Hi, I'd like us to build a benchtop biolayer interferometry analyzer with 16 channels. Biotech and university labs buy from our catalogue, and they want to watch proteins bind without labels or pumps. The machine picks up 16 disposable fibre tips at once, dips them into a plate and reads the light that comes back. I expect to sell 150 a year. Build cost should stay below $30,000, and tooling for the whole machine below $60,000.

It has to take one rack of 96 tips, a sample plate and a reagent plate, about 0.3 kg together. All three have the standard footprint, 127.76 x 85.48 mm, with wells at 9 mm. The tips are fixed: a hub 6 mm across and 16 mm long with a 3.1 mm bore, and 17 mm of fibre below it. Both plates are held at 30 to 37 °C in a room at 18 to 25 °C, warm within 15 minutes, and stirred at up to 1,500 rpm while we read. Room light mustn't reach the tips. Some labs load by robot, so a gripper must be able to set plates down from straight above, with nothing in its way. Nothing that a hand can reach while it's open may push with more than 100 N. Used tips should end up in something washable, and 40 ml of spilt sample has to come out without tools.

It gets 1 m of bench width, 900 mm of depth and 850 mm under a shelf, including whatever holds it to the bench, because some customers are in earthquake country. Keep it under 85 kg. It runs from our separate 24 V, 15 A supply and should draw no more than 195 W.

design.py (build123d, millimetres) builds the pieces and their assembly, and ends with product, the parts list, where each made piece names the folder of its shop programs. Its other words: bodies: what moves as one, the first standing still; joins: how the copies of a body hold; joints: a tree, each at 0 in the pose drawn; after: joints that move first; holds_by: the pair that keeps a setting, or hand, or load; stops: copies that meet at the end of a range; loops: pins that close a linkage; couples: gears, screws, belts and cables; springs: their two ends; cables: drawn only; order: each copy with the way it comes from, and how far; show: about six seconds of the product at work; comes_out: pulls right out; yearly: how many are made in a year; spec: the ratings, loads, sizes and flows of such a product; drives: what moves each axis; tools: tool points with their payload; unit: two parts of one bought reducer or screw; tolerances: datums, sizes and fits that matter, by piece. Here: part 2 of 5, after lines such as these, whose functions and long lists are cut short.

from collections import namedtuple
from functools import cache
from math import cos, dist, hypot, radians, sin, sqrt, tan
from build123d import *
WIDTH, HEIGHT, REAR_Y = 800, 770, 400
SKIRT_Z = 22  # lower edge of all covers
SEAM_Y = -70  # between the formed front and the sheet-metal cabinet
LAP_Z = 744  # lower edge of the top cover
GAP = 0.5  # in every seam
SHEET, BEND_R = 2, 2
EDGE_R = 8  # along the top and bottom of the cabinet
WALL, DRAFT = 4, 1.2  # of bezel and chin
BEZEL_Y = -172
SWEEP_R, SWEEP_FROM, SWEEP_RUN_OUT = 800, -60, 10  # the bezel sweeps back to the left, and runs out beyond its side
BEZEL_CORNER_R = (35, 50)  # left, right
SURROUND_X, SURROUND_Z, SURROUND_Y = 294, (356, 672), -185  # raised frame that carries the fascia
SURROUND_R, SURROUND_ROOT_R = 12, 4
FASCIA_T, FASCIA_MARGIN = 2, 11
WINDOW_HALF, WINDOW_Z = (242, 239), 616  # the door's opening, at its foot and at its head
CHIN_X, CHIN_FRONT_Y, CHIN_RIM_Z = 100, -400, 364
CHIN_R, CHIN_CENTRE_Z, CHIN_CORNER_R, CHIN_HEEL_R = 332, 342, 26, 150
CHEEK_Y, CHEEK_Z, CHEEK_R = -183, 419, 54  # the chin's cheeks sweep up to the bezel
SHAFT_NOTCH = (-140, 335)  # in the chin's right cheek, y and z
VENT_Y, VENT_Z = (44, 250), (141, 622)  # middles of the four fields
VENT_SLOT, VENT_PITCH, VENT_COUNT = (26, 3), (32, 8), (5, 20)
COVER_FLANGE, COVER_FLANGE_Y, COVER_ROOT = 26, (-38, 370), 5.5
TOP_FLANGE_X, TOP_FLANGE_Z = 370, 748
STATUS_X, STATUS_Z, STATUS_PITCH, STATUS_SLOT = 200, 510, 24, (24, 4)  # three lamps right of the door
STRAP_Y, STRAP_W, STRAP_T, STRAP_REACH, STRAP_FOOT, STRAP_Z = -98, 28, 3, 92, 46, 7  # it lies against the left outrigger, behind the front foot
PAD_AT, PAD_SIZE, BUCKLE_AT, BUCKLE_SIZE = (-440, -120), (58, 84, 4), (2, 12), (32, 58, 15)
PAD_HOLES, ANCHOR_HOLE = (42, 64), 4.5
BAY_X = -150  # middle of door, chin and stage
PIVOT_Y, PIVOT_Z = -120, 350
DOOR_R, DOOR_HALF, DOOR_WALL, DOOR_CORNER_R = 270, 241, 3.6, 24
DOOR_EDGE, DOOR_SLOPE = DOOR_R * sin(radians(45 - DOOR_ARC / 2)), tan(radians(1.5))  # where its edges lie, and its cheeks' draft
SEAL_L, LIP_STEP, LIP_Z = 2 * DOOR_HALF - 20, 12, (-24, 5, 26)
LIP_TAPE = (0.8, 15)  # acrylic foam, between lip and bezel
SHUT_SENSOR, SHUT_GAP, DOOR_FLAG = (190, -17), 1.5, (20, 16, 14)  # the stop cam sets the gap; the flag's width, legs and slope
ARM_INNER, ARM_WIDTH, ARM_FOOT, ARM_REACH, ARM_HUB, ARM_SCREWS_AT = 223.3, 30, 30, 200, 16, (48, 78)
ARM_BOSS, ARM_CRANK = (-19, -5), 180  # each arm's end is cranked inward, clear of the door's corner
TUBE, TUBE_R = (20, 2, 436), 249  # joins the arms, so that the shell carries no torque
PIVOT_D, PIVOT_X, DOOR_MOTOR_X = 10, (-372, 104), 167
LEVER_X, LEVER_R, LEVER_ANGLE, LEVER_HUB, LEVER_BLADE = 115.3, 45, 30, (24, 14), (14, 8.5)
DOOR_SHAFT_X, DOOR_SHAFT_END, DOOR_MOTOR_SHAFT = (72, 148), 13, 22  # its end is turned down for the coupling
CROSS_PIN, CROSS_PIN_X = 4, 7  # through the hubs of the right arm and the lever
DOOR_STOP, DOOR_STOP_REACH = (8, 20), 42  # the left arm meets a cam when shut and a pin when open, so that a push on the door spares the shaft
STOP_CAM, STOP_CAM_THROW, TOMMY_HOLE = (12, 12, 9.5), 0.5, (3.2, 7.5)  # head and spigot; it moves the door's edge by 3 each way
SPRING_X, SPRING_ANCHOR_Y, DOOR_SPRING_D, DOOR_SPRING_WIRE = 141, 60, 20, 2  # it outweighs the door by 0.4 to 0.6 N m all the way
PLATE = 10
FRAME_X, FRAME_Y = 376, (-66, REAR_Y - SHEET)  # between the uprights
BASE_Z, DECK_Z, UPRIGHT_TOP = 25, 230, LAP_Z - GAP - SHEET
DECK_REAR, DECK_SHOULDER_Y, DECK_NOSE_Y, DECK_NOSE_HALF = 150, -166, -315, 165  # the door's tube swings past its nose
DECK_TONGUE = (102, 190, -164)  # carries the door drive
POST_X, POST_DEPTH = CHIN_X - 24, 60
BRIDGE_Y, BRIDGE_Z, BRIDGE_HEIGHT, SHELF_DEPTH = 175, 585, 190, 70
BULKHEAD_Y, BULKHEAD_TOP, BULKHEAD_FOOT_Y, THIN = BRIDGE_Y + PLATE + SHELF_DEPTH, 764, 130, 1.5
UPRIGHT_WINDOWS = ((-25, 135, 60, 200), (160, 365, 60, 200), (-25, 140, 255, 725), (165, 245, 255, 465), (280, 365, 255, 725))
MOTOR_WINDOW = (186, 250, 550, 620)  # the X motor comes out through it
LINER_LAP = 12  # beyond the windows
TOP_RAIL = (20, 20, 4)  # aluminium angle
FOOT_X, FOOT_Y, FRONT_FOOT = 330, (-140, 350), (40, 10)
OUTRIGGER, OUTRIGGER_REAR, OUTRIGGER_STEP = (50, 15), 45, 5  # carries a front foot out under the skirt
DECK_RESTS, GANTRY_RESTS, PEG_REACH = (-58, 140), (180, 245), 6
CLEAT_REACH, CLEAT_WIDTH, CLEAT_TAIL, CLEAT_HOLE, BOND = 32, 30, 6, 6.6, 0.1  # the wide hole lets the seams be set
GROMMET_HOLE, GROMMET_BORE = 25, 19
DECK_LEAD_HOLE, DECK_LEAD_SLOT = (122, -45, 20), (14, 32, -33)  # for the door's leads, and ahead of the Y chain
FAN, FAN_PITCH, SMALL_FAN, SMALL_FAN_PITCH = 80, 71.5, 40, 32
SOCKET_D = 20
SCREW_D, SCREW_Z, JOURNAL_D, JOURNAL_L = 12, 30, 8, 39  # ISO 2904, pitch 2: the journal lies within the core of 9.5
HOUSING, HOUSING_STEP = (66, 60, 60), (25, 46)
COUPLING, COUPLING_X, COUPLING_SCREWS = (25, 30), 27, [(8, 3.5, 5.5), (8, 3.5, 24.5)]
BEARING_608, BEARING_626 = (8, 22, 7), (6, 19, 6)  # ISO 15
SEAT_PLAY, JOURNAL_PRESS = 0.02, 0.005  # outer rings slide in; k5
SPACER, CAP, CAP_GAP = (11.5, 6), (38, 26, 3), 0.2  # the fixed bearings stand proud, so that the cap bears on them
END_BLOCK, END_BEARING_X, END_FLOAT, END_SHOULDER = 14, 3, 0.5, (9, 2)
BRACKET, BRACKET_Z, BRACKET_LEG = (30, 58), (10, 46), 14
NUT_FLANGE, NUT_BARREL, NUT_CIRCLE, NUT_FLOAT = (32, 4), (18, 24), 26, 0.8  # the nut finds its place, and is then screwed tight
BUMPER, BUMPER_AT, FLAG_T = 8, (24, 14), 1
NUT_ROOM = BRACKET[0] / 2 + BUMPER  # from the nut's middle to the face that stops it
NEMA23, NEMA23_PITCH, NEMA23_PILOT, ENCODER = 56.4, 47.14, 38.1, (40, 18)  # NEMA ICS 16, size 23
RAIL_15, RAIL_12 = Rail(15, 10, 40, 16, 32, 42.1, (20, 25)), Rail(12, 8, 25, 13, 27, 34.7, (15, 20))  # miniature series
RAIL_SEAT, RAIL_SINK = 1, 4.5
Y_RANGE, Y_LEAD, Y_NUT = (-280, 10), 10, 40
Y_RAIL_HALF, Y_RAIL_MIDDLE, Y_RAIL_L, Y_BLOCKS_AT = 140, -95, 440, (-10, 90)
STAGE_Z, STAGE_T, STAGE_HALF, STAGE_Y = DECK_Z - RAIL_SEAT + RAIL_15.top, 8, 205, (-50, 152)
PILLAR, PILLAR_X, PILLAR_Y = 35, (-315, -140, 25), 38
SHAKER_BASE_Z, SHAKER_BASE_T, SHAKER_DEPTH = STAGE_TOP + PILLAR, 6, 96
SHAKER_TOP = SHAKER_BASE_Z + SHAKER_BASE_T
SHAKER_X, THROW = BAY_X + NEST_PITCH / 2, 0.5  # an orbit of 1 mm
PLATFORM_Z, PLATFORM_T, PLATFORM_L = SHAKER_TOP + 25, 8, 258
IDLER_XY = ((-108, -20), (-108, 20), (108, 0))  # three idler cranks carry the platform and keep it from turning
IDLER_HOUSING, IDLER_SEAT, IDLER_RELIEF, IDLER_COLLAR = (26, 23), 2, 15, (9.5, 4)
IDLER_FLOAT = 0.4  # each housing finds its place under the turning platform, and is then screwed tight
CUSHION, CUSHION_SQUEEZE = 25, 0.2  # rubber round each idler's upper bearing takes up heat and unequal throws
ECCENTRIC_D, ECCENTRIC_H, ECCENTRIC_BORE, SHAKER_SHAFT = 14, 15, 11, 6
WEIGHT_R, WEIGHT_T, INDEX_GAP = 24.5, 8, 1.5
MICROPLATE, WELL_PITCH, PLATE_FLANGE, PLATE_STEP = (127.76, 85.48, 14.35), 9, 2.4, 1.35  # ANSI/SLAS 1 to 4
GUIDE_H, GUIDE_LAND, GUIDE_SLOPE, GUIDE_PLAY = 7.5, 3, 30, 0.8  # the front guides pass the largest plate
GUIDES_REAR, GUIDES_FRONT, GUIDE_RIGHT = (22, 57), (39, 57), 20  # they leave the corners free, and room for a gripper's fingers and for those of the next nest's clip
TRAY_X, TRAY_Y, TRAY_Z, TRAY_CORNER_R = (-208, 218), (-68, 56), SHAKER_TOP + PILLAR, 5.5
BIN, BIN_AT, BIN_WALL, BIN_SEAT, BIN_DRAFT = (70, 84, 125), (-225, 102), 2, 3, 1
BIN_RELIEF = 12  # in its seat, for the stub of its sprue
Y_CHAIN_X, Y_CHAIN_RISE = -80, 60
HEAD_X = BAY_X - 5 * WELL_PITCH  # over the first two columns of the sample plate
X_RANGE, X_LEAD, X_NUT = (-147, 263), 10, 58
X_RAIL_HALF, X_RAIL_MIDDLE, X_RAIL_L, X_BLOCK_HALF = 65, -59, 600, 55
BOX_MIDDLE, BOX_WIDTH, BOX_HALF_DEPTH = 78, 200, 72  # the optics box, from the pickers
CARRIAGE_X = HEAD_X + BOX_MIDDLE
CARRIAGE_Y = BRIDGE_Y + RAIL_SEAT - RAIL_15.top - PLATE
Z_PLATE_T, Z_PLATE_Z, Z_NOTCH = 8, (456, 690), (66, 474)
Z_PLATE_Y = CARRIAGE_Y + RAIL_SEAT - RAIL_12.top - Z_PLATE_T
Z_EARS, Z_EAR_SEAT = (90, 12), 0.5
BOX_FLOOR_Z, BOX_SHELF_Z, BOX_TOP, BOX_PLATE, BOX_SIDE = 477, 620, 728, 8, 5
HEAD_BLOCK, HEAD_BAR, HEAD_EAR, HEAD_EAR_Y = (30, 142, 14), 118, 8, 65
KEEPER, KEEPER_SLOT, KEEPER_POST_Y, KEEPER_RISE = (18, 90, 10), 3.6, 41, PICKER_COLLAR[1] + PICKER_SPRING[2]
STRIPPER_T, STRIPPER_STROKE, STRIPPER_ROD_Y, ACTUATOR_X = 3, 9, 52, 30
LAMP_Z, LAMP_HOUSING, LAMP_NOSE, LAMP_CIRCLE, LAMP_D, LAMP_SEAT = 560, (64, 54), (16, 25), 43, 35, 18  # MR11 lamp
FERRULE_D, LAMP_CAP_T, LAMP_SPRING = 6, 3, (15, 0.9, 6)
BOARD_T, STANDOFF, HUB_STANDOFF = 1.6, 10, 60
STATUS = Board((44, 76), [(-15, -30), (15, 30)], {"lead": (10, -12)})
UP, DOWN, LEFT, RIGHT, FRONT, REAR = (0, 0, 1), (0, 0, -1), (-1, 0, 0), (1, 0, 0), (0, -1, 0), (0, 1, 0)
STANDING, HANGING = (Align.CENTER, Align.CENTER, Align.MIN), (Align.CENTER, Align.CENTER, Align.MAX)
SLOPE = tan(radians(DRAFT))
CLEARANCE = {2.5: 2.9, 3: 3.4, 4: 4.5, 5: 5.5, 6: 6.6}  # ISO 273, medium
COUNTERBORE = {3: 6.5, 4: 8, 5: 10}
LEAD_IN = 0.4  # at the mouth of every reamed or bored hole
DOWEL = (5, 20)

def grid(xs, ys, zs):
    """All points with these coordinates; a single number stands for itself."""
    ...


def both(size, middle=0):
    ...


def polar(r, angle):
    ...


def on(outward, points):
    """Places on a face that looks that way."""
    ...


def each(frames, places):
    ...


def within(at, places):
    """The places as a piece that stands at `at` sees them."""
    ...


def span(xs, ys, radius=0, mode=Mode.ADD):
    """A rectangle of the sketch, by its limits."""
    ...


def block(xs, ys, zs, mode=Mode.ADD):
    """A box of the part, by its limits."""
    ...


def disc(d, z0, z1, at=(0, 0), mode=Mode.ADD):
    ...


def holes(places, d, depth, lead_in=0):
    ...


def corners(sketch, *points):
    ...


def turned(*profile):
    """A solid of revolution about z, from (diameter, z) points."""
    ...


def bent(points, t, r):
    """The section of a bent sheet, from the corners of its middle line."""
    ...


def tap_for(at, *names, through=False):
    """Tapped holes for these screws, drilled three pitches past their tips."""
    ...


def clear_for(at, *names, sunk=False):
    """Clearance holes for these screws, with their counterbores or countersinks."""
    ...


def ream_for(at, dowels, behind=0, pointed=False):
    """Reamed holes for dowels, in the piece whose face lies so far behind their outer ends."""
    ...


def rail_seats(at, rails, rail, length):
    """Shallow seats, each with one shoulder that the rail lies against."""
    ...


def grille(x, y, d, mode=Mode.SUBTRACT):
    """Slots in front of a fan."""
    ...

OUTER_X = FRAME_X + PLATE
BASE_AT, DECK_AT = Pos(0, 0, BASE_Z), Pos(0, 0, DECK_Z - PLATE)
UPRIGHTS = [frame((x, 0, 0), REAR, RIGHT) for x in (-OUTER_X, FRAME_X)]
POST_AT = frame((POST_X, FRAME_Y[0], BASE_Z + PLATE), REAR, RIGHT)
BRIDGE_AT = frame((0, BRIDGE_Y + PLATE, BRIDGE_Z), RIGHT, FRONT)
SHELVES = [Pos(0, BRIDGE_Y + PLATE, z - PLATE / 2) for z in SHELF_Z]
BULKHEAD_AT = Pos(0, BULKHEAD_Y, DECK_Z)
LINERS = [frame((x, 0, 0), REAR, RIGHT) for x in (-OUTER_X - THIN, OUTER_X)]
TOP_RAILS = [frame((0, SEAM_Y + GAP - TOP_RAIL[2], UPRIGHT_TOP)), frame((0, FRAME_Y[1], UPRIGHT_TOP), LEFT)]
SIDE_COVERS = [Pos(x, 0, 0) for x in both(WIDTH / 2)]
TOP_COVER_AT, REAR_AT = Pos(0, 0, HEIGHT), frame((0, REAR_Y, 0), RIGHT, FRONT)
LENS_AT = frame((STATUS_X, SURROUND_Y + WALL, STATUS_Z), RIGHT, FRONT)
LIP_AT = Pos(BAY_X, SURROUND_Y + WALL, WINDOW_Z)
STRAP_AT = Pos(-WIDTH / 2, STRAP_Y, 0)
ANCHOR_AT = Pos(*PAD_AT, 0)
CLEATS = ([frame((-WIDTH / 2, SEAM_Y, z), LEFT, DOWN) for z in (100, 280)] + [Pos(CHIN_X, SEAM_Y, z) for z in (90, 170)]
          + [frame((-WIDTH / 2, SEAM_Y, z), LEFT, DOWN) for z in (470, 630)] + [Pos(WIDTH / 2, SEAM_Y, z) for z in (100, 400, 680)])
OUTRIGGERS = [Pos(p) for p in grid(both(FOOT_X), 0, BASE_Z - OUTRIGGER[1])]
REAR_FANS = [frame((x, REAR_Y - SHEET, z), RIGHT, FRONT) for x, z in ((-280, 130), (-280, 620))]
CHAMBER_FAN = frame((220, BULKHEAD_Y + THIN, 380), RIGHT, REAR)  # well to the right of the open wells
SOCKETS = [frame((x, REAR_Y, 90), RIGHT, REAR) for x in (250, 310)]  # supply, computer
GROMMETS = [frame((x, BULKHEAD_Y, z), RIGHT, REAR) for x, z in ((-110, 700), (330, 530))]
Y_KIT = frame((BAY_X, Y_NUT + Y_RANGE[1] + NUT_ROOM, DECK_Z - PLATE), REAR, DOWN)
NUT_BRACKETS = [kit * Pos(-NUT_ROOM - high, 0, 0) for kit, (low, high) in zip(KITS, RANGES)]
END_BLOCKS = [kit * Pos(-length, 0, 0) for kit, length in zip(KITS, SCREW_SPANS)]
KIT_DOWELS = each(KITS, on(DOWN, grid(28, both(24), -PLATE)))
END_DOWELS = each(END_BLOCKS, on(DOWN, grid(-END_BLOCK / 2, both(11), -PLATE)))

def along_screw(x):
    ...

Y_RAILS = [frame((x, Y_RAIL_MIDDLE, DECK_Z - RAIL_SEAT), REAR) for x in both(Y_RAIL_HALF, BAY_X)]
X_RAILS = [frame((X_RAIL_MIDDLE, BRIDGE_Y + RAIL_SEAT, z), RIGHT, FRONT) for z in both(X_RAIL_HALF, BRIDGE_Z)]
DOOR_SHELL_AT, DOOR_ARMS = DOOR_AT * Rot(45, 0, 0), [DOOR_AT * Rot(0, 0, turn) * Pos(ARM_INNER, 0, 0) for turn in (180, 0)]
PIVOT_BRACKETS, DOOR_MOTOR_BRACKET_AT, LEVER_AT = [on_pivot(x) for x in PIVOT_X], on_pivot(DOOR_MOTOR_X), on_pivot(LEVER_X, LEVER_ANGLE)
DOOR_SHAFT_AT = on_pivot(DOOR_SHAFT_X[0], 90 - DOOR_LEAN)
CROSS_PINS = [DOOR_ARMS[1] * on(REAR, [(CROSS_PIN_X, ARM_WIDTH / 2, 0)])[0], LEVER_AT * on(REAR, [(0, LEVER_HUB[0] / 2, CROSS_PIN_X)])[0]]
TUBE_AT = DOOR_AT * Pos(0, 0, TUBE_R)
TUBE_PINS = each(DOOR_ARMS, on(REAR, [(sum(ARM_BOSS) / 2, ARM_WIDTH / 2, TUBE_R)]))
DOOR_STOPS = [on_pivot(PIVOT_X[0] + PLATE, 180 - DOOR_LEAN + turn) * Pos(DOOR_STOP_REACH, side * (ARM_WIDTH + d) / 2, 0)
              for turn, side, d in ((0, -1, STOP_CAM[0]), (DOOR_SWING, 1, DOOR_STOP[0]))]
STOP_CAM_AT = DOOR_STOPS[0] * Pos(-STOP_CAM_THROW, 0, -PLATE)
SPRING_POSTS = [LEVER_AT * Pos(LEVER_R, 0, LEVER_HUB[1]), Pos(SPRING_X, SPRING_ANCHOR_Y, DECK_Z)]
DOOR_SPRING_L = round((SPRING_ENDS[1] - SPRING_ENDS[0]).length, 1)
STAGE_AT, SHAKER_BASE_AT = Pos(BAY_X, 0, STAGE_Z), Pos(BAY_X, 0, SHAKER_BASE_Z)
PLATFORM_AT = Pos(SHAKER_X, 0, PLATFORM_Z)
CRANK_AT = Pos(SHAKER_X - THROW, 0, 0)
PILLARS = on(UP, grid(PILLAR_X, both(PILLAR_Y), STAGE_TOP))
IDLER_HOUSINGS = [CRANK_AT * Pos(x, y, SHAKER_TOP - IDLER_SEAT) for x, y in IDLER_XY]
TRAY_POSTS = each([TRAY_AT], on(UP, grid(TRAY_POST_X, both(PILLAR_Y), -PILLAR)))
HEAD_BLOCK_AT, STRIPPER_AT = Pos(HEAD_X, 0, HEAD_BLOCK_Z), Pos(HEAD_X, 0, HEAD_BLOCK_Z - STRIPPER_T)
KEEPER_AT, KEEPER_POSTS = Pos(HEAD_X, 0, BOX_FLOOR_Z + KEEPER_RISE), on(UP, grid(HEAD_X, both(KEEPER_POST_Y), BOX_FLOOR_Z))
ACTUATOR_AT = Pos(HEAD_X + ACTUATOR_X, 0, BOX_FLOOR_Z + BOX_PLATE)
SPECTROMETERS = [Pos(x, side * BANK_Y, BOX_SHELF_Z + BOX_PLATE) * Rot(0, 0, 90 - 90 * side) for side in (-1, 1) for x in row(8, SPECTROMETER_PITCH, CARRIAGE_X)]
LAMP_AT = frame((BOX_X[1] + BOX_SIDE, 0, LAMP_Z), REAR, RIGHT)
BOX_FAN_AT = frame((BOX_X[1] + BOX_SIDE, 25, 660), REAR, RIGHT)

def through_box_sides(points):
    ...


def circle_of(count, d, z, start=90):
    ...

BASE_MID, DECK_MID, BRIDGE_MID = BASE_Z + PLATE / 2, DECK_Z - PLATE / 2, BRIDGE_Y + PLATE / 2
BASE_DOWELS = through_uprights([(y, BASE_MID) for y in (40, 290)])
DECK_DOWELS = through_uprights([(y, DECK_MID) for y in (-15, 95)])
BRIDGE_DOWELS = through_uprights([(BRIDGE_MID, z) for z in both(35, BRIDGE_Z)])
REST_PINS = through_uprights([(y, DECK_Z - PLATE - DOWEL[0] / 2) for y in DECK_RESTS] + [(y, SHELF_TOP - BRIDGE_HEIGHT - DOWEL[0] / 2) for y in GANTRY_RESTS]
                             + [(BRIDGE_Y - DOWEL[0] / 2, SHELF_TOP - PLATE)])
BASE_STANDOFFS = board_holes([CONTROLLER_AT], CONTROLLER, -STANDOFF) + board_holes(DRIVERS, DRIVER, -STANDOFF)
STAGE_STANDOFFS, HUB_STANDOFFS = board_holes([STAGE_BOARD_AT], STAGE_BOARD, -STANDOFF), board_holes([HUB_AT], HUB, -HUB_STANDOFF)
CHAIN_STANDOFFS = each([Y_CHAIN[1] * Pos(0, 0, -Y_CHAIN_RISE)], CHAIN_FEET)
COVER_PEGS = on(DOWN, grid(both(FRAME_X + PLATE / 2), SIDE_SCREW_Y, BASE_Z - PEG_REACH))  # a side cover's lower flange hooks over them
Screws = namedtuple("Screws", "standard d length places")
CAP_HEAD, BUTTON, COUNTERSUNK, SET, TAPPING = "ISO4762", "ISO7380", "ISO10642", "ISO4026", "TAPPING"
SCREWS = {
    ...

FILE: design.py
    # head
    "Box hanger screw": Screws(CAP_HEAD, 4, 16, through_box_sides([(Z_PLATE_Y + Z_PLATE_T / 2, z) for z in (487, 545, 670)])),
    "Box side screw": Screws(CAP_HEAD, 4, 16, through_box_sides([(y, z + BOX_PLATE / 2) for y in both(45) for z in (BOX_FLOOR_Z, BOX_SHELF_Z)])),
    "Box cover screw": Screws(BUTTON, 3, 8, on(FRONT, grid(both(50, CARRIAGE_X), -BOX_HALF_DEPTH - THIN, (BOX_FLOOR_Z + 4, BOX_SHELF_Z + 4)))),
    "Box back screw": Screws(BUTTON, 3, 8, on(REAR, grid(both(50, CARRIAGE_X), BOX_HALF_DEPTH + THIN, (BOX_FLOOR_Z + 4, BOX_SHELF_Z + 4)))),
    "Head block screw": Screws(CAP_HEAD, 4, 16, on(UP, grid(HEAD_X, both(HEAD_EAR_Y), BOX_FLOOR_Z + BOX_PLATE))),
    "Keeper screw, thread lock": Screws(CAP_HEAD, 3, 16, each(KEEPER_POSTS, [Pos(0, 0, KEEPER_RISE + KEEPER[2])])),
    "Stripper screw, thread lock": Screws(COUNTERSUNK, 3, 8, each([STRIPPER_AT], on(DOWN, grid(0, both(STRIPPER_ROD_Y), 0) + [(ACTUATOR_X, 0, 0)]))),
    "Actuator screw": Screws(CAP_HEAD, 2.5, 12, each([ACTUATOR_AT], on(DOWN, grid(both(11.5), both(11.5), -BOX_PLATE)))),
    "Spectrometer screw": Screws(CAP_HEAD, 3, 12, each(SPECTROMETERS, on(DOWN, [(0, 16, -BOX_PLATE)]))),
    "Hub screw": Screws(BUTTON, 3, 6, each(HUB_STANDOFFS, [Pos(0, 0, HUB_STANDOFF + BOARD_T)])),
    "Lamp housing screw": Screws(CAP_HEAD, 3, 12, each([LAMP_AT * Rot(180, 0, 0)], circle_of(3, LAMP_CIRCLE, BOX_SIDE))),
    "Lamp cap screw": Screws(CAP_HEAD, 3, 10, each([LAMP_AT], circle_of(3, LAMP_CIRCLE, LAMP_HOUSING[1] + LAMP_CAP_T))),
    "Ferrule set screw": Screws(SET, 3, 5, each([LAMP_AT], on(LEFT, [(-FERRULE_D / 2 - 5, 0, -18)]))),
    "Box fan screw": Screws(CAP_HEAD, 3, 16, each([BOX_FAN_AT], on(UP, grid(both(SMALL_FAN_PITCH / 2), both(SMALL_FAN_PITCH / 2), 10)))),
}


def studs(at, places, d):
    """Tapped holes for the studs of standoffs and spring posts."""
    holes(within(at, places), d, PLATE)


# ================================================================ Formed front
def bezel_body(inset=0, back=0):
    """The bezel as a solid, `inset` under its skin, running `back` past the seam."""
    half, front, radius, behind = WIDTH / 2 - inset, BEZEL_Y - SEAM_Y + inset, SWEEP_R - inset, 20
    left = -half - SWEEP_RUN_OUT
    left_y = front + radius - sqrt(radius ** 2 - (left - SWEEP_FROM) ** 2)
    with BuildPart() as surround:
        block((left - 20, half), (SURROUND_Y - SEAM_Y + inset, behind), (0, HEIGHT))
        for x, z, outward in ((SURROUND_X - inset, 0, RIGHT), (0, SURROUND_Z[0] + inset, DOWN), (0, SURROUND_Z[1] - inset, UP)):
            split(bisect_by=Plane((x, 0, z), z_dir=Vector(outward) - (0, SLOPE, 0)), keep=Keep.BOTTOM)
        fillet([e for e in surround.edges() if e.center().X > 0 and e.bounding_box().size.Y > 100], SURROUND_R - inset)
    with BuildPart() as bezel:
        with BuildSketch() as plan:
            with BuildLine():
                Polyline((SWEEP_FROM, front), (half + SLOPE * front, front), (half + SLOPE * behind, behind), (left, behind), (left, left_y))
                RadiusArc((left, left_y), (SWEEP_FROM, front), -radius)
            make_face()
            for corner, r in zip(((left, left_y), (half, front)), BEZEL_CORNER_R):
                fillet(corners(plan, corner), r - inset)
        extrude(amount=HEIGHT + 10)
        add(surround.part)
        fillet([e for e in bezel.edges(Select.NEW) if e.center().Y < behind - 1], SURROUND_ROOT_R + 0.8 * inset)  # the sheet stays thicker at the root
        split(bisect_by=Plane((0, 0, HEIGHT - inset), z_dir=(0, -SLOPE, 1)), keep=Keep.BOTTOM)
        split(bisect_by=Plane((0, 0, SKIRT_Z + inset), z_dir=(0, SLOPE, 1)), keep=Keep.TOP)
        split(bisect_by=Plane((-half, 0, 0), z_dir=(1, SLOPE, 0)), keep=Keep.TOP)
        outermost = [bezel.faces().sort_by(axis)[end] for axis, end in ((Axis.Z, 0), (Axis.Z, -1), (Axis.X, 0), (Axis.Y, 0))]
        fillet(list(dict.fromkeys(e for face in outermost for e in face.edges() if e.center().Y < behind - 1)), EDGE_R - inset)
        split(bisect_by=Plane.XZ.offset(-back), keep=Keep.TOP)
    return bezel.part


def door_window():
    """What is cut out of bezel and fascia for door and chin, seen from the front. It follows the door's draft and corners."""
    (foot, head), sill = WINDOW_HALF, CHEEK_Z + GAP
    with BuildSketch() as window:
        Polygon((BAY_X + foot, sill), (BAY_X + head, WINDOW_Z), (BAY_X - head, WINDOW_Z), (BAY_X - foot, sill), align=None)
        span((-WIDTH / 2 - 30, CHIN_X + GAP), (0, sill))
        fillet(corners(window, *[(x, WINDOW_Z) for x in both(head, BAY_X)]), DOOR_CORNER_R)
        fillet(corners(window, (CHIN_X + GAP, sill)), 4)
    return window.sketch


def status_slots(grow=0):
    with BuildSketch() as slots:
        with GridLocations(1, STATUS_PITCH, 1, 3):
            SlotOverall(STATUS_SLOT[0] + 2 * grow, STATUS_SLOT[1] + 2 * grow)
    return slots.sketch


@cache
def make_bezel():
    with BuildPart() as bezel:
        add(bezel_body())
        add(bezel_body(WALL, back=5), mode=Mode.SUBTRACT)
        with BuildSketch(Plane.XZ):
            add(door_window())
            with Locations((STATUS_X, STATUS_Z)):
                add(status_slots(2))
        extrude(amount=SEAM_Y - SURROUND_Y, mode=Mode.SUBTRACT)
    return bezel.part


def chin_body(inset=0, back=0, top=CHEEK_Z + 10):
    """The chin as a solid, `inset` under its skin, running `back` past the seam."""
    front = CHIN_FRONT_Y - SEAM_Y
    with BuildPart() as chin:
        with BuildSketch(Plane.YZ.offset(-WIDTH / 2 - 10)):
            with Locations((front + CHIN_R, CHIN_CENTRE_Z)):
                Circle(CHIN_R - inset)
            span((front + inset, back), (CHIN_CENTRE_Z, top))
            span((front - 10, back), (0, top), mode=Mode.INTERSECT)
        extrude(amount=WIDTH / 2 + CHIN_X + 20)
        split(bisect_by=Plane((0, 0, SKIRT_Z + inset), z_dir=(0, SLOPE, 1)), keep=Keep.TOP)
        fillet(chin.edges().filter_by(Axis.X).sort_by(Axis.Z)[1], CHIN_HEEL_R - inset)
        split(bisect_by=Plane((inset - WIDTH / 2, 0, 0), z_dir=(1, SLOPE, 0)), keep=Keep.TOP)
        split(bisect_by=Plane((CHIN_X - inset, 0, 0), z_dir=(-1, SLOPE, 0)), keep=Keep.TOP)
        fillet([e for e in chin.edges() if e.center().Y < back - 1 and e.center().Z < top - 1 and e.bounding_box().size.X < 20], CHIN_CORNER_R - inset)
    return chin.part


def chin_trim(right=False):
    """What is trimmed off the chin's top, seen from the side."""
    with BuildSketch() as trim:
        span((CHIN_FRONT_Y - SEAM_Y - 30, CHEEK_Y - SEAM_Y), (CHIN_RIM_Z, CHEEK_Z + 40))
        fillet(corners(trim, (CHEEK_Y - SEAM_Y, CHIN_RIM_Z)), CHEEK_R)
        if right:
            with Locations(Pos(SHAFT_NOTCH[0] - SEAM_Y, SHAFT_NOTCH[1]) * Rot(0, 0, -DRAFT)):  # square to the bottom
                Rectangle(120, 120, align=(Align.MIN, Align.MIN))
    return trim.sketch


@cache
def make_chin():
    with BuildPart() as chin:
        add(chin_body(top=CHEEK_Z))
        add(chin_body(WALL, back=5), mode=Mode.SUBTRACT)
        with BuildSketch(Plane.YZ.offset(BAY_X)):
            add(chin_trim())
        extrude(amount=-WIDTH / 2, mode=Mode.SUBTRACT)
        with BuildSketch(Plane.YZ.offset(BAY_X)):
            add(chin_trim(right=True))
        extrude(amount=WIDTH / 2, mode=Mode.SUBTRACT)
    return chin.part


def door_body(inset=0, beyond=0):
    """The door as a solid about its pivot, `inset` under its skin, running `beyond` its edges. It fills the corner between +y and +z."""
    with BuildPart() as door:
        with BuildSketch(Plane.YZ):
            Circle(DOOR_R - inset)
            span((-20, DOOR_R + 1), (-20, DOOR_R + 1), mode=Mode.INTERSECT)
        extrude(amount=DOOR_HALF + 5, both=True)
        for side in (-1, 1):
            split(bisect_by=Plane((side * (DOOR_HALF - inset), 0, 0), z_dir=(side, *polar(DOOR_SLOPE, 45))), keep=Keep.BOTTOM)
        fillet(door.edges().filter_by(GeomType.LINE, reverse=True), DOOR_CORNER_R - inset)
        block(both(WIDTH), (DOOR_EDGE - beyond, WIDTH), (DOOR_EDGE - beyond, WIDTH), mode=Mode.INTERSECT)
    return door.part


@cache
def make_door():
    with BuildPart() as door:
        add(door_body())
        add(door_body(DOOR_WALL, beyond=5), mode=Mode.SUBTRACT)
        clear_for(DOOR_SHELL_AT, "Door arm screw")  # they set the arms on the pivot's axis, and lie behind the chin's cheeks
    return door.part


@cache
def make_fascia():
    with BuildPart() as fascia:
        with BuildSketch():
            span((BAY_X - WINDOW_HALF[0], SURROUND_X - FASCIA_MARGIN), (SURROUND_Z[0] + FASCIA_MARGIN, SURROUND_Z[1] - FASCIA_MARGIN), 4)
            add(door_window(), mode=Mode.SUBTRACT)
            span((-WIDTH / 2, BAY_X), (0, WINDOW_Z - DOOR_CORNER_R), mode=Mode.SUBTRACT)
            with Locations((STATUS_X, STATUS_Z)):
                add(status_slots(0.3), mode=Mode.SUBTRACT)
        extrude(amount=FASCIA_T)
    return fascia.part


@cache
def make_status_lens():
    with BuildPart() as lens:
        with BuildSketch():
            RectangleRounded(*STATUS.size, 4)
        extrude(amount=-2)
        extrude(status_slots(), amount=WALL + FASCIA_T)
        for hole in STATUS.holes:
            disc(9, -10, -2, hole)
        holes(within(LENS_AT, SCREWS["Status board screw"].places), 2.3, 10.2)  # pilot holes
    return lens.part


@cache
def make_seal_lip():  # stands behind the door's upper edge, and carries the seal and the sensor
    (low, step, high), mid = LIP_Z, THIN / 2
    with BuildPart() as lip:
        with BuildSketch(Plane.YZ):
            add(bent([(LIP_TAPE[0] + mid, high), (LIP_TAPE[0] + mid, step), (LIP_STEP + mid, step), (LIP_STEP + mid, low)], THIN, BEND_R))
        extrude(amount=SEAL_L / 2, both=True)
        clear_for(LIP_AT, "Door sensor screw")
    return lip.part


@cache
def make_door_flag():  # bonded inside the door's upper edge
    (wide, leg, slope), mid = DOOR_FLAG, FLAG_T / 2
    knee = Vector(-mid, -mid / tan(radians(45 - slope / 2)))
    with BuildPart() as flag:
        with BuildSketch(Plane.YZ):
            add(bent([(-mid, -leg), knee, knee - Vector(polar(leg, slope))], FLAG_T, FLAG_T))
        extrude(amount=wide / 2, both=True)
    return flag.part


@cache
def make_cleat():  # bonded to chin or bezel in a fixture; its chamfered tail then slides onto the frame
    seat, skin = OUTER_X - WIDTH / 2, -WALL - BOND
    with BuildPart() as cleat:
        with BuildSketch() as outline:
            ramp = ((seat + CLEAT_TAIL, 6), (skin - 2 * SLOPE, -2))
            Polygon((seat, CLEAT_REACH), (seat, -CLEAT_REACH), (skin - CLEAT_REACH * SLOPE, -CLEAT_REACH), *ramp[::-1], (seat + CLEAT_TAIL, CLEAT_REACH), align=None)
            fillet(corners(outline, ramp[0]), 7)
            chamfer(corners(outline, (seat, CLEAT_REACH)), 3)
        extrude(amount=CLEAT_WIDTH / 2, both=True)
        holes(within(CLEATS[-1], SCREWS["Cleat screw"].places[-1:]), CLEAT_HOLE, CLEAT_TAIL)
    return cleat.part


@cache
def make_bench_strap():
    with BuildPart() as strap:
        block((-STRAP_FOOT, STRAP_REACH), both(STRAP_W / 2), (STRAP_Z, STRAP_Z + STRAP_T))
        tap_for(STRAP_AT, "Strap screw")
        clear_for(STRAP_AT, "Anchor screw")
    return strap.part


@cache
def make_bench_pad():
    buckle = within(ANCHOR_AT, [STRAP_AT * Pos(8 - STRAP_FOOT, 0, 0)])[0]
    with BuildPart() as pad:
        with BuildSketch():
            RectangleRounded(*PAD_SIZE[:2], 3)
        extrude(amount=PAD_SIZE[2])
        with BuildSketch(Plane.XY.offset(PAD_SIZE[2])):
            with Locations(BUCKLE_AT):
                RectangleRounded(*BUCKLE_SIZE[:2], 5)
        extrude(amount=BUCKLE_SIZE[2] - PAD_SIZE[2], taper=10)
        fillet(pad.edges().group_by(Axis.Z)[-1], 2)
        with Locations(buckle * Pos(12, 0, STRAP_Z)):
            Box(44, STRAP_W + 1, STRAP_T + 0.6, align=STANDING, mode=Mode.SUBTRACT)
        holes(on(UP, grid(both(PAD_HOLES[0] / 2), both(PAD_HOLES[1] / 2), PAD_SIZE[2])), ANCHOR_HOLE, PAD_SIZE[2])
        clear_for(ANCHOR_AT, "Strap screw")
        holes([buckle * Pos(0, 0, 0.5)], 6.72, 0.5)
        holes([buckle * Pos(0, 0, 12)], CLEARANCE[3], 5)
    return pad.part


# ================================================================ Cabinet
@cache
def make_left_cover():  # its outer face lies on x = 0
    low, high, mid, root = SKIRT_Z, LAP_Z - GAP, SHEET / 2, COVER_ROOT
    with BuildSketch() as outline:
        span((SEAM_Y + GAP, REAR_Y - SHEET - GAP), (low, high))
        for z in (low, high):  # room for the flanges and their reliefs
            span((COVER_FLANGE_Y[0] - 3, COVER_FLANGE_Y[1] + 3), both(root, z), mode=Mode.SUBTRACT)
    slot = Rectangle(*VENT_SLOT).wire()
    vents = [slot.moved(Pos(y, z) * p) for y in VENT_Y for z in VENT_Z for p in GridLocations(*VENT_PITCH, *VENT_COUNT).locations]
    wall = Plane.YZ * Face(outline.face().outer_wire(), vents)
    with BuildPart() as cover:
        with BuildSketch(Plane.XZ.offset(-COVER_FLANGE_Y[1])):
            for z, way in ((low, 1), (high, -1)):
                add(bent([(COVER_FLANGE, z + way * mid), (mid, z + way * mid), (mid, z + way * root)], SHEET, BEND_R))
        extrude(amount=COVER_FLANGE_Y[1] - COVER_FLANGE_Y[0], dir=FRONT)
        clear_for(SIDE_COVERS[0], "Side cover top screw")
        holes(within(SIDE_COVERS[0], COVER_PEGS), CLEARANCE[DOWEL[0]], PEG_REACH)
        extrude(wall, amount=SHEET, dir=RIGHT)
    return cover.part


@cache
def make_right_cover():
    return mirror(make_left_cover(), Plane.YZ)


@cache
def make_top_cover():
    mid, ends, r = -SHEET / 2, (SEAM_Y + GAP, REAR_Y), EDGE_R - SHEET
    with BuildPart() as cover:
        with BuildSketch(Plane.XZ.offset(-ends[1])):
            add(bent([(-WIDTH / 2 - mid, LAP_Z - HEIGHT), (-WIDTH / 2 - mid, mid), (WIDTH / 2 + mid, mid), (WIDTH / 2 + mid, LAP_Z - HEIGHT)], SHEET, r))
        extrude(amount=ends[1] - ends[0])
        for y in ends:  # room for the end flanges and their reliefs
            block(both(TOP_FLANGE_X + SHEET), both(BEND_R + SHEET + 1, y), both(5), mode=Mode.SUBTRACT)
        with BuildSketch(Plane.YZ):
            add(bent([(ends[0] - mid, TOP_FLANGE_Z - HEIGHT), (ends[0] - mid, mid), (ends[1] + mid, mid), (ends[1] + mid, LAP_Z - HEIGHT)], SHEET, BEND_R))
        extrude(amount=TOP_FLANGE_X, both=True)
        clear_for(TOP_COVER_AT, "Top cover peg", "Top cover screw")
    return cover.part


@cache
def make_rear_panel():
    with BuildPart() as panel:
        with BuildSketch():
            span(both(WIDTH / 2), (SKIRT_Z, LAP_Z - GAP))
            for fan in REAR_FANS:
                grille(fan.position.X, fan.position.Z, FAN)
        extrude(amount=SHEET)
        holes(within(REAR_AT, SOCKETS), SOCKET_D + 0.2, SHEET)
        clear_for(REAR_AT, "Rear panel screw", "Rear fan screw")
    return panel.part


@cache
def make_liner():  # keeps the light of the vents out of the chamber
    with BuildPart() as liner:
        with BuildSketch() as outline:
            span((-37, 160), (243, UPRIGHT_WINDOWS[2][3] + LINER_LAP))
            span((-37, 265), (243, 478))
            span((-37, 273), both(47, BRIDGE_Z))  # over the motor's window
            fillet(outline.vertices(), 4)
        extrude(amount=THIN)
        disc(11, 0, THIN, (BRIDGE_MID, BRIDGE_Z), Mode.SUBTRACT)  # round a screw's head
        clear_for(LINERS[1], "Liner screw")
    return liner.part


@cache
def make_bulkhead():  # floor and rear wall of the chamber
    with BuildPart() as bulkhead:
        with BuildSketch(Plane.YZ):
            add(bent([(BULKHEAD_FOOT_Y - BULKHEAD_Y, THIN / 2), (THIN / 2, THIN / 2), (THIN / 2, BULKHEAD_TOP - DECK_Z)], THIN, BEND_R))
        extrude(amount=FRAME_X - 3, both=True)
        with BuildSketch(Plane.XZ):
            grille(CHAMBER_FAN.position.X, CHAMBER_FAN.position.Z - DECK_Z, FAN, Mode.ADD)
        extrude(amount=-THIN, mode=Mode.SUBTRACT)
        holes(within(BULKHEAD_AT, [g * Pos(0, 0, THIN) for g in GROMMETS]), GROMMET_HOLE, THIN)
        clear_for(BULKHEAD_AT, "Bulkhead foot screw", "Bulkhead screw", "Chamber fan screw")
    return bulkhead.part


# ================================================================ Frame
@cache
def make_base():
    with BuildPart() as base:
        block(both(FRAME_X), FRAME_Y, (0, PLATE))
        tap_for(BASE_AT, "Foot screw", "Outrigger screw", "Base screw", "Rear panel screw")
        clear_for(BASE_AT, "Post foot screw")
        ream_for(BASE_AT, BASE_DOWELS, PLATE, pointed=True)
        studs(BASE_AT, BASE_STANDOFFS, 3)
    return base.part


@cache
def make_outrigger():
    wide, high = OUTRIGGER
    with BuildPart() as outrigger:
        with BuildSketch():
            span(both(wide / 2), (FOOT_Y[0] - wide / 2, OUTRIGGER_REAR), 10)
        extrude(amount=high)
        block(both(wide), (FOOT_Y[0] - wide, FRAME_Y[0]), (high - OUTRIGGER_STEP, high), mode=Mode.SUBTRACT)
        clear_for(OUTRIGGERS[0], "Outrigger screw")
        tap_for(OUTRIGGERS[0], "Anchor screw")  # the left one holds the bench strap
    return outrigger.part


@cache
def make_upright():
    at = UPRIGHTS[1]
    with BuildPart() as upright:
        with BuildSketch():
            span(FRAME_Y, (BASE_Z, UPRIGHT_TOP))
            for y0, y1, z0, z1 in UPRIGHT_WINDOWS:
                span((y0, y1), (z0, z1), 15, Mode.SUBTRACT)
            span(MOTOR_WINDOW[:2], MOTOR_WINDOW[2:], 5, Mode.SUBTRACT)
        extrude(amount=PLATE)
        clear_for(at, "Base screw", "Deck screw", "Bridge screw", "Shelf end screw")
        ream_for(at, BASE_DOWELS + DECK_DOWELS + BRIDGE_DOWELS + REST_PINS)
        ream_for(at, COVER_PEGS, PEG_REACH, pointed=True)
        tap_for(at, "Liner screw", through=True)
        for side in UPRIGHTS:
            tap_for(side, "Cleat screw", through=True)
        tap_for(at, "Top rail screw", "Side cover top screw", "Rear panel screw")
    return upright.part

@cache
def make_deck():
    front, nose, (tongue_left, tongue_right, tongue_y) = FRAME_Y[0], both(DECK_NOSE_HALF, BAY_X), DECK_TONGUE
    with BuildPart() as deck:
        with BuildSketch() as outline:
            span(both(FRAME_X), (front, DECK_REAR))
            span((PIVOT_X[0], nose[1]), (DECK_SHOULDER_Y, front))
            span(nose, (DECK_NOSE_Y, front))
            span((tongue_left, tongue_right), (tongue_y, front))
            fillet(corners(outline, (nose[0], DECK_NOSE_Y), (nose[1], DECK_NOSE_Y), (nose[0], DECK_SHOULDER_Y), (nose[1], front), (tongue_right, front)), 12)
            Polygon((-FRAME_X, front), (PIVOT_X[0], front - 20), (PIVOT_X[0], front), align=None)
            fillet(corners(outline, (PIVOT_X[0], front - 20)), 20)
            span((tongue_left - 14, tongue_left), (front - 20, front + 7), 6.5, Mode.SUBTRACT)  # room for the chin's edge
            span(both(BRACKET_LEG / 2 + 2, BAY_X), (Y_NUT + Y_RANGE[0] - 19, Y_NUT + Y_RANGE[1] + 19), 4, Mode.SUBTRACT)
            with Locations(DECK_LEAD_HOLE[:2]):
                Circle(DECK_LEAD_HOLE[2] / 2, mode=Mode.SUBTRACT)
            span(both(DECK_LEAD_SLOT[0] / 2, Y_CHAIN_X), both(DECK_LEAD_SLOT[1] / 2, DECK_LEAD_SLOT[2]), 6, Mode.SUBTRACT)
        extrude(amount=PLATE)
        rail_seats(DECK_AT, Y_RAILS, RAIL_15, Y_RAIL_L)
        tap_for(DECK_AT, "Y rail screw", "Bulkhead foot screw", "Chain end screw", through=True)
        tap_for(DECK_AT, "Deck screw")
        clear_for(DECK_AT, "Housing screw", "End block screw", "Post head screw", "Door bracket screw")
        ream_for(DECK_AT, KIT_DOWELS + END_DOWELS)
        ream_for(DECK_AT, DECK_DOWELS, PLATE, pointed=True)
        studs(DECK_AT, SPRING_POSTS[1:], 4)
    return deck.part


@cache
def make_post():
    with BuildPart() as post:
        block((0, POST_DEPTH), (0, DECK_Z - BASE_Z - 2 * PLATE), (0, PLATE))
        tap_for(POST_AT, "Post foot screw", "Post head screw", "Cleat screw")
    return post.part


@cache
def make_bridge():
    nut = CARRIAGE_X + X_NUT
    with BuildPart() as bridge:
        with BuildSketch():
            Rectangle(2 * FRAME_X, BRIDGE_HEIGHT)
            span((nut + X_RANGE[0] - 19, nut + X_RANGE[1] + 19), both(BRACKET_LEG / 2 + 2), 4, Mode.SUBTRACT)
        extrude(amount=PLATE)
        rail_seats(BRIDGE_AT, X_RAILS, RAIL_15, X_RAIL_L)
        tap_for(BRIDGE_AT, "X rail screw", through=True)
        tap_for(BRIDGE_AT, "Bridge screw")
        clear_for(BRIDGE_AT, "Shelf screw")
        holes(within(BRIDGE_AT, SCREWS["Housing screw"].places[4:8] + SCREWS["End block screw"].places[2:4]), CLEARANCE[5], PLATE)
        ream_for(BRIDGE_AT, KIT_DOWELS[2:4] + END_DOWELS[2:4])
        ream_for(BRIDGE_AT, BRIDGE_DOWELS, PLATE, pointed=True)
    return bridge.part


@cache
def make_shelf():
    with BuildPart() as shelf:
        block(both(FRAME_X), (0, SHELF_DEPTH), (0, PLATE))
        tap_for(SHELVES[1], "Shelf screw", "Shelf end screw", "Bulkhead screw")
        tap_for(SHELVES[1], "Chain end screw", through=True)
    return shelf.part


@cache
def make_top_rail():
    wide, high, wall = TOP_RAIL
    with BuildPart() as rail:
        with BuildSketch(Plane.YZ):
            span((0, wide), (0, wall))
            span((0, wall), (0, high))
        extrude(amount=OUTER_X, both=True)
        clear_for(TOP_RAILS[0], "Top rail screw")
        tap_for(TOP_RAILS[0], "Top cover peg")
    return rail.part


# ================================================================ Drive kit
@cache
def make_drive_housing():
    length, width, height = HOUSING
    with BuildPart() as housing:
        block((0, length), both(width / 2), (0, height))
        block((0, HOUSING_STEP[0]), both(width / 2), (HOUSING_STEP[1], height), mode=Mode.SUBTRACT)
        with BuildSketch(Plane.XY.offset(12)):  # room for lock nut and coupling
            span((18, length - 8), both(18), 6.5)
        extrude(amount=height, mode=Mode.SUBTRACT)
        inner_face, motor_face = on(LEFT, [(0, 0, SCREW_Z)]), on(RIGHT, [(length, 0, SCREW_Z)])
        holes(inner_face, BEARING_608[1], 2 * BEARING_608[2] - CAP_GAP, LEAD_IN)
        holes(inner_face, 18, 20)
        holes(motor_face, NEMA23_PILOT + 0.1, 2.5, LEAD_IN)
        holes(motor_face, COUPLING[0] + 3, 10)
        tap_for(Y_KIT, "Housing screw", "Motor screw", "Bearing cap screw", "Home sensor screw")
        ream_for(Y_KIT, KIT_DOWELS, PLATE)
    return housing.part


@cache
def make_bearing_cap():
    with BuildPart() as cap:
        with BuildSketch():
            RectangleRounded(*CAP[:2], 8)
            Circle(8, mode=Mode.SUBTRACT)
        extrude(amount=CAP[2])
        clear_for(Y_KIT * along_screw(-CAP[2] - CAP_GAP), "Bearing cap screw")
    return cap.part


def sleeve(d, bore, length):
    return turned((bore, 0), (d - 0.6, 0), (d, 0.3), (d, length - 0.3), (d - 0.6, length), (bore, length))


@cache
def make_bearing_spacer():
    return sleeve(SPACER[0], JOURNAL_D + 0.2, SPACER[1])


@cache
def make_end_block():  # the floating end: its bearing slides in the seat, as heat lengthens the screw
    with BuildPart() as end:
        block((-END_BLOCK, 0), both(HOUSING[1] / 2), (0, HOUSING_STEP[1]))
        inner_face = on(RIGHT, [(0, 0, SCREW_Z)])
        holes(inner_face, BEARING_626[1] + SEAT_PLAY, END_BEARING_X + BEARING_626[2] + END_FLOAT, LEAD_IN)
        holes(inner_face, SCREW_D + 1, END_BLOCK)
        tap_for(END_BLOCKS[0], "End block screw")
        ream_for(END_BLOCKS[0], END_DOWELS, PLATE)
    return end.part


def nut_seat(at):
    holes(on(LEFT, [(-BRACKET[0] / 2, 0, SCREW_Z)]), NUT_BARREL[0] + NUT_FLOAT, BRACKET[0], LEAD_IN)
    tap_for(at, "Lead nut screw", "Flag screw")


@cache
def make_nut_bracket():  # its leg reaches through the slot in deck or bridge
    with BuildPart() as bracket:
        with BuildSketch(Plane.YZ) as outline:
            span(both(BRACKET[1] / 2), BRACKET_Z)
            span(both(BRACKET_LEG / 2), (RAIL_SEAT - PLATE - RAIL_15.top, BRACKET_Z[0]))
            fillet(corners(outline, *[(y, BRACKET_Z[0]) for y in both(BRACKET_LEG / 2)]), 6.5)
        extrude(amount=BRACKET[0] / 2, both=True)
        nut_seat(NUT_BRACKETS[0])
        tap_for(NUT_BRACKETS[0], "Y bracket screw")
    return bracket.part


@cache
def make_z_nut_bracket():  # spans the notch of the Z plate
    seat = CARRIAGE_Y - Z_PLATE_Y - Z_EAR_SEAT
    with BuildPart() as bracket:
        with BuildSketch(Plane.YZ):
            span(both(BRACKET[1] / 2), BRACKET_Z)
            span(both(Z_EARS[0] / 2), (seat, seat + Z_EARS[1]))
        extrude(amount=BRACKET[0] / 2, both=True)
        nut_seat(NUT_BRACKETS[2])
        clear_for(NUT_BRACKETS[2], "Z bracket screw")
    return bracket.part


@cache
def make_home_flag():
    foot = BRACKET_Z[1]
    with BuildPart() as flag:
        with BuildSketch(Plane.YZ):
            add(bent([(16, foot + FLAG_T / 2), (0, foot + FLAG_T / 2), (0, foot + 13)], FLAG_T, FLAG_T))
        extrude(amount=10, both=True)
        block((10, NUT_ROOM + 13), both(FLAG_T / 2), (foot + 6, foot + 13))
        clear_for(NUT_BRACKETS[0], "Flag screw")
    return flag.part


# ================================================================ Door drive
def cross_hole(at, pin):
    """A drilled hole, H12, that a slotted spring pin grips."""
    holes(within(at, [pin * Pos(0, 0, 1)]), CROSS_PIN + 0.05, ARM_WIDTH + 2)


@cache
def make_door_arm():  # screwed and bonded inside the door's cheek
    outer, foot, (inside, outside), (near, far) = DOOR_HALF - DOOR_WALL - ARM_INNER, ARM_FOOT, ARM_BOSS, both(ARM_WIDTH / 2, TUBE_R)
    with BuildPart() as arm:
        with BuildSketch(Plane.XZ) as outline:
            waist, crank = (outer - 11, ARM_HUB + 14), (outer - 11, ARM_CRANK)
            Polygon((0, -ARM_HUB), (outer - DOOR_SLOPE * foot, -ARM_HUB), (outer - DOOR_SLOPE * foot, foot), (outer - DOOR_SLOPE * ARM_REACH, ARM_REACH),
                    (outside, near), (outside, far), (inside, far), (inside, near), crank, waist, (0, ARM_HUB), align=None)
            fillet(corners(outline, waist, crank, (outside, near)), 10)
        extrude(amount=ARM_WIDTH / 2, both=True)
        holes(on(LEFT, [(0, 0, 0)]), PIVOT_D, 20, LEAD_IN)
        holes(on(LEFT, [(inside, 0, TUBE_R)]), TUBE[0] + BOND, outside - inside, LEAD_IN)
        for pin in (CROSS_PINS[0], TUBE_PINS[1]):
            cross_hole(DOOR_ARMS[1], pin)
        tap_for(DOOR_ARMS[1], "Door arm screw", through=True)
    return arm.part


@cache
def make_door_tube():  # bonded into both arms while a bar through their hubs keeps them in line, and then pinned
    d, wall, length = TUBE
    with BuildPart() as tube:
        with BuildSketch(Plane.YZ):
            Circle(d / 2)
            Circle(d / 2 - wall, mode=Mode.SUBTRACT)
        extrude(amount=length / 2, both=True)
        for pin in TUBE_PINS:
            cross_hole(TUBE_AT, pin)
    return tube.part


@cache
def make_stop_cam():  # once the bezel is on, it is turned with a tommy bar until the flag stands at its gap, and is then screwed tight
    (d, high, reach), spigot, (tommy, depth) = STOP_CAM, DOOR_STOP[0] - 0.03, TOMMY_HOLE
    with BuildPart() as cam:
        add(turned((0, -high), (d - 1, -high), (d, 0.5 - high), (d, 0), (0, 0)))
        with Locations((STOP_CAM_THROW, 0, 0)):
            add(turned((0, 0), (spigot, 0), (spigot, reach - 0.5), (spigot - 1, reach), (0, reach)))
        holes(on(RIGHT, [(d / 2, 0, -depth)]), tommy, d)
        tap_for(STOP_CAM_AT, "Stop cam screw")
    return cam.part


@cache
def make_pivot_bracket():
    with BuildPart() as bracket:
        with BuildSketch() as outline:
            span(both(44), (DECK_Z - PIVOT_Z, 52))
            fillet(outline.vertices().group_by(Axis.Y)[-1], 20)
            span(both(26), (-100, -55), 10, Mode.SUBTRACT)
        extrude(amount=PLATE)
        holes(on(UP, [(0, 0, PLATE)]), PIVOT_D + 2, PLATE, LEAD_IN)
        holes(within(PIVOT_BRACKETS[0], DOOR_STOPS), DOOR_STOP[0], PLATE, LEAD_IN)
        tap_for(PIVOT_BRACKETS[1], "Door bracket screw")
        tap_for(PIVOT_BRACKETS[1], "Door sensor screw", through=True)
    return bracket.part


@cache
def make_door_motor_bracket():
    with BuildPart() as bracket:
        with BuildSketch():
            span(both(28), (DECK_Z - PIVOT_Z, 0))
            Circle(28)
        extrude(amount=PLATE)
        holes(on(UP, [(0, 0, PLATE)]), 25.1, PLATE, LEAD_IN)  # the gearbox's pilot
        clear_for(DOOR_MOTOR_BRACKET_AT, "Door motor screw")
        tap_for(DOOR_MOTOR_BRACKET_AT, "Door bracket screw")
    return bracket.part


@cache
def make_door_shaft():
    length, d, end = DOOR_SHAFT_X[1] - DOOR_SHAFT_X[0], PIVOT_D - 0.03, JOURNAL_D - 0.02
    step = length - DOOR_SHAFT_END
    with BuildPart() as shaft:
        add(turned((0, 0), (d - 1, 0), (d, 0.5), (d, step - 1), (end, step), (end, length - 0.5), (end - 1, length), (0, length)))
        for pin in CROSS_PINS:
            cross_hole(DOOR_SHAFT_AT, pin)
    return shaft.part


@cache
def make_door_lever():
    (hub, high), (blade, thick) = LEVER_HUB, LEVER_BLADE
    with BuildPart() as lever:
        with BuildSketch(Plane.XY.offset(high - thick)) as outline:
            Circle(hub / 2)
            SlotCenterPoint((LEVER_R / 2, 0), (LEVER_R, 0), blade)
            fillet(outline.vertices().filter_by_position(Axis.X, 1, hub / 2), 5)
        extrude(amount=thick)
        disc(hub, 0, high)
        holes(on(DOWN, [(0, 0, 0)]), PIVOT_D, high, LEAD_IN)
        cross_hole(LEVER_AT, CROSS_PINS[1])
        studs(LEVER_AT, SPRING_POSTS[:1], 4)
    return lever.part


def coil(d, wire, length):
    return turned((d - 2 * wire, 0), (d, 0), (d, length), (d - 2 * wire, length))


@cache
def make_door_spring():
    return coil(DOOR_SPRING_D, DOOR_SPRING_WIRE, DOOR_SPRING_L)


# ================================================================ Stage
@cache
def make_stage_plate():
    with BuildPart() as stage:
        with BuildSketch():
            span(both(STAGE_HALF), STAGE_Y, 10)
            span((-195, -162), (55, 140), 8, Mode.SUBTRACT)
            span((-115, -25), (-30, 40), 10, Mode.SUBTRACT)
            span((25, 115), (-30, 50), 10, Mode.SUBTRACT)
            span((15, 40), (65, 140), 10, Mode.SUBTRACT)
        extrude(amount=STAGE_T)
        with BuildSketch(Plane.XY.offset(STAGE_T)):
            with Locations((BIN_AT[0] - BAY_X, BIN_AT[1])):
                RectangleRounded(BIN[0] + 1, BIN[1] + 1, 8)
        extrude(amount=-BIN_SEAT, mode=Mode.SUBTRACT)
        disc(BIN_RELIEF, 0, STAGE_T, (BIN_AT[0] - BAY_X, BIN_AT[1]), Mode.SUBTRACT)
        clear_for(STAGE_AT, "Y block screw", "Y bracket screw", sunk=True)
        studs(STAGE_AT, PILLARS, 4)
        studs(STAGE_AT, STAGE_STANDOFFS + CHAIN_STANDOFFS, 3)
    return stage.part


@cache
def make_shaker_base():
    with BuildPart() as base:
        with BuildSketch():
            span((-STAGE_HALF, TRAY_X[1]), both(SHAKER_DEPTH / 2), 8)
            span((-178, -100), both(24), 8, Mode.SUBTRACT)
        extrude(amount=SHAKER_BASE_T)
        holes(within(SHAKER_BASE_AT, [CRANK_AT * Pos(0, 0, SHAKER_TOP)]), 22.1, SHAKER_BASE_T, LEAD_IN)  # NEMA 17 pilot
        holes(within(SHAKER_BASE_AT, each(IDLER_HOUSINGS, [Pos(0, 0, IDLER_SEAT)])), IDLER_HOUSING[0] + IDLER_FLOAT, IDLER_SEAT, LEAD_IN)
        clear_for(SHAKER_BASE_AT, "Pillar screw, thread lock", "Shaker motor screw, thread lock", "Idler screw, thread lock")
        tap_for(SHAKER_BASE_AT, "Rack nest screw, thread lock", "Index sensor screw", through=True)
        studs(SHAKER_BASE_AT, TRAY_POSTS, 4)
    return base.part


@cache
def make_shaker_platform():
    with BuildPart() as platform:
        with BuildSketch():
            RectangleRounded(PLATFORM_L, SHAKER_DEPTH - 6, 8)
            with Locations(*[(x, 0) for x in both(62)]):
                RectangleRounded(60, 52, 10, mode=Mode.SUBTRACT)
        extrude(amount=PLATFORM_T)
        holes(on(DOWN, [(0, 0, 0)]), BEARING_608[1] + SEAT_PLAY, BEARING_608[2], LEAD_IN)
        holes(on(DOWN, [(0, 0, 0)]), 18, PLATFORM_T)
        pins = on(DOWN, [(x, y, 0) for x, y in IDLER_XY])
        holes(pins, CUSHION - CUSHION_SQUEEZE, BEARING_626[2], LEAD_IN)
        holes(pins, IDLER_RELIEF, PLATFORM_T)
        holes(on(DOWN, grid([x - SHAKER_X for x in PILLAR_X[1:]], both(PILLAR_Y), 0)), COUNTERBORE[4], PLATFORM_T)  # the pillar screws pass here
        tap_for(PLATFORM_AT, "Plate nest screw, thread lock", through=True)
    return platform.part


@cache
def make_eccentric():
    top, pin = ECCENTRIC_H + BEARING_608[2], BEARING_608[0] + JOURNAL_PRESS
    with BuildPart() as eccentric:
        disc(ECCENTRIC_D, 0, ECCENTRIC_H - 1)
        with Locations((THROW, 0, 0)):
            add(turned((0, ECCENTRIC_H - 1), (11.5, ECCENTRIC_H - 1), (11.5, ECCENTRIC_H), (pin, ECCENTRIC_H), (pin, top - 0.5), (pin - 1, top), (0, top)))
        holes(on(DOWN, [(0, 0, 0)]), SHAKER_SHAFT, ECCENTRIC_BORE, LEAD_IN)
        holes(on(RIGHT, [(ECCENTRIC_D / 2, 0, 5)]), 3, ECCENTRIC_D / 2)
    return eccentric.part


@cache
def make_idler_housing():
    (d, high), (bore, seat, wide), thread = IDLER_HOUSING, BEARING_626, SCREWS["Idler screw, thread lock"].d
    seat, floor = seat + SEAT_PLAY, high - 2 * wide
    return turned((thread, 0), (d - 1, 0), (d, 0.5), (d, high - 0.5), (d - 1, high), (seat + 2 * LEAD_IN, high), (seat, high - LEAD_IN), (seat, floor),
                  (IDLER_RELIEF, floor), (IDLER_RELIEF, floor - 1), (thread, floor - 1))


@cache
def make_idler_crank():
    pin, wide, (collar, high) = BEARING_626[0] + JOURNAL_PRESS, BEARING_626[2], IDLER_COLLAR
    with BuildPart() as crank:
        add(turned((0, -2 * wide), (pin - 1, -2 * wide), (pin, 0.5 - 2 * wide), (pin, 0), (collar, 0), (collar, high), (0, high)))
        with Locations((THROW, 0, high)):
            add(turned((0, 0), (pin, 0), (pin, wide - 0.5), (pin - 1, wide), (0, wide)))
    return crank.part


@cache
def make_counterweight():  # 595 g mm balance 1.15 kg of platform, nests and filled plates at 0.5 mm; steel, for the index sensor
    with BuildPart() as weight:
        with BuildSketch() as outline:
            Circle(WEIGHT_R)
            span((0, WEIGHT_R), both(WEIGHT_R), mode=Mode.SUBTRACT)
            Circle(8)
            fillet(corners(outline, (0, -8), (0, 8)), 3.5)
        extrude(amount=WEIGHT_T)
        holes(on(UP, [(0, 0, WEIGHT_T)]), SHAKER_SHAFT, WEIGHT_T, LEAD_IN)
        holes(on(RIGHT, [(8, 0, WEIGHT_T / 2)]), 3, 8)
    return weight.part


NEST_GUIDES = (  # where each guide's face lies, the way it looks, and from where to where it runs
    [(MICROPLATE[1] / 2, FRONT, (side * GUIDES_REAR[0], side * GUIDES_REAR[1])) for side in (-1, 1)] + [(MICROPLATE[0] / 2, LEFT, both(GUIDE_RIGHT))]
    + [(MICROPLATE[1] / 2 + GUIDE_PLAY, REAR, (side * GUIDES_FRONT[0], side * GUIDES_FRONT[1])) for side in (-1, 1)])
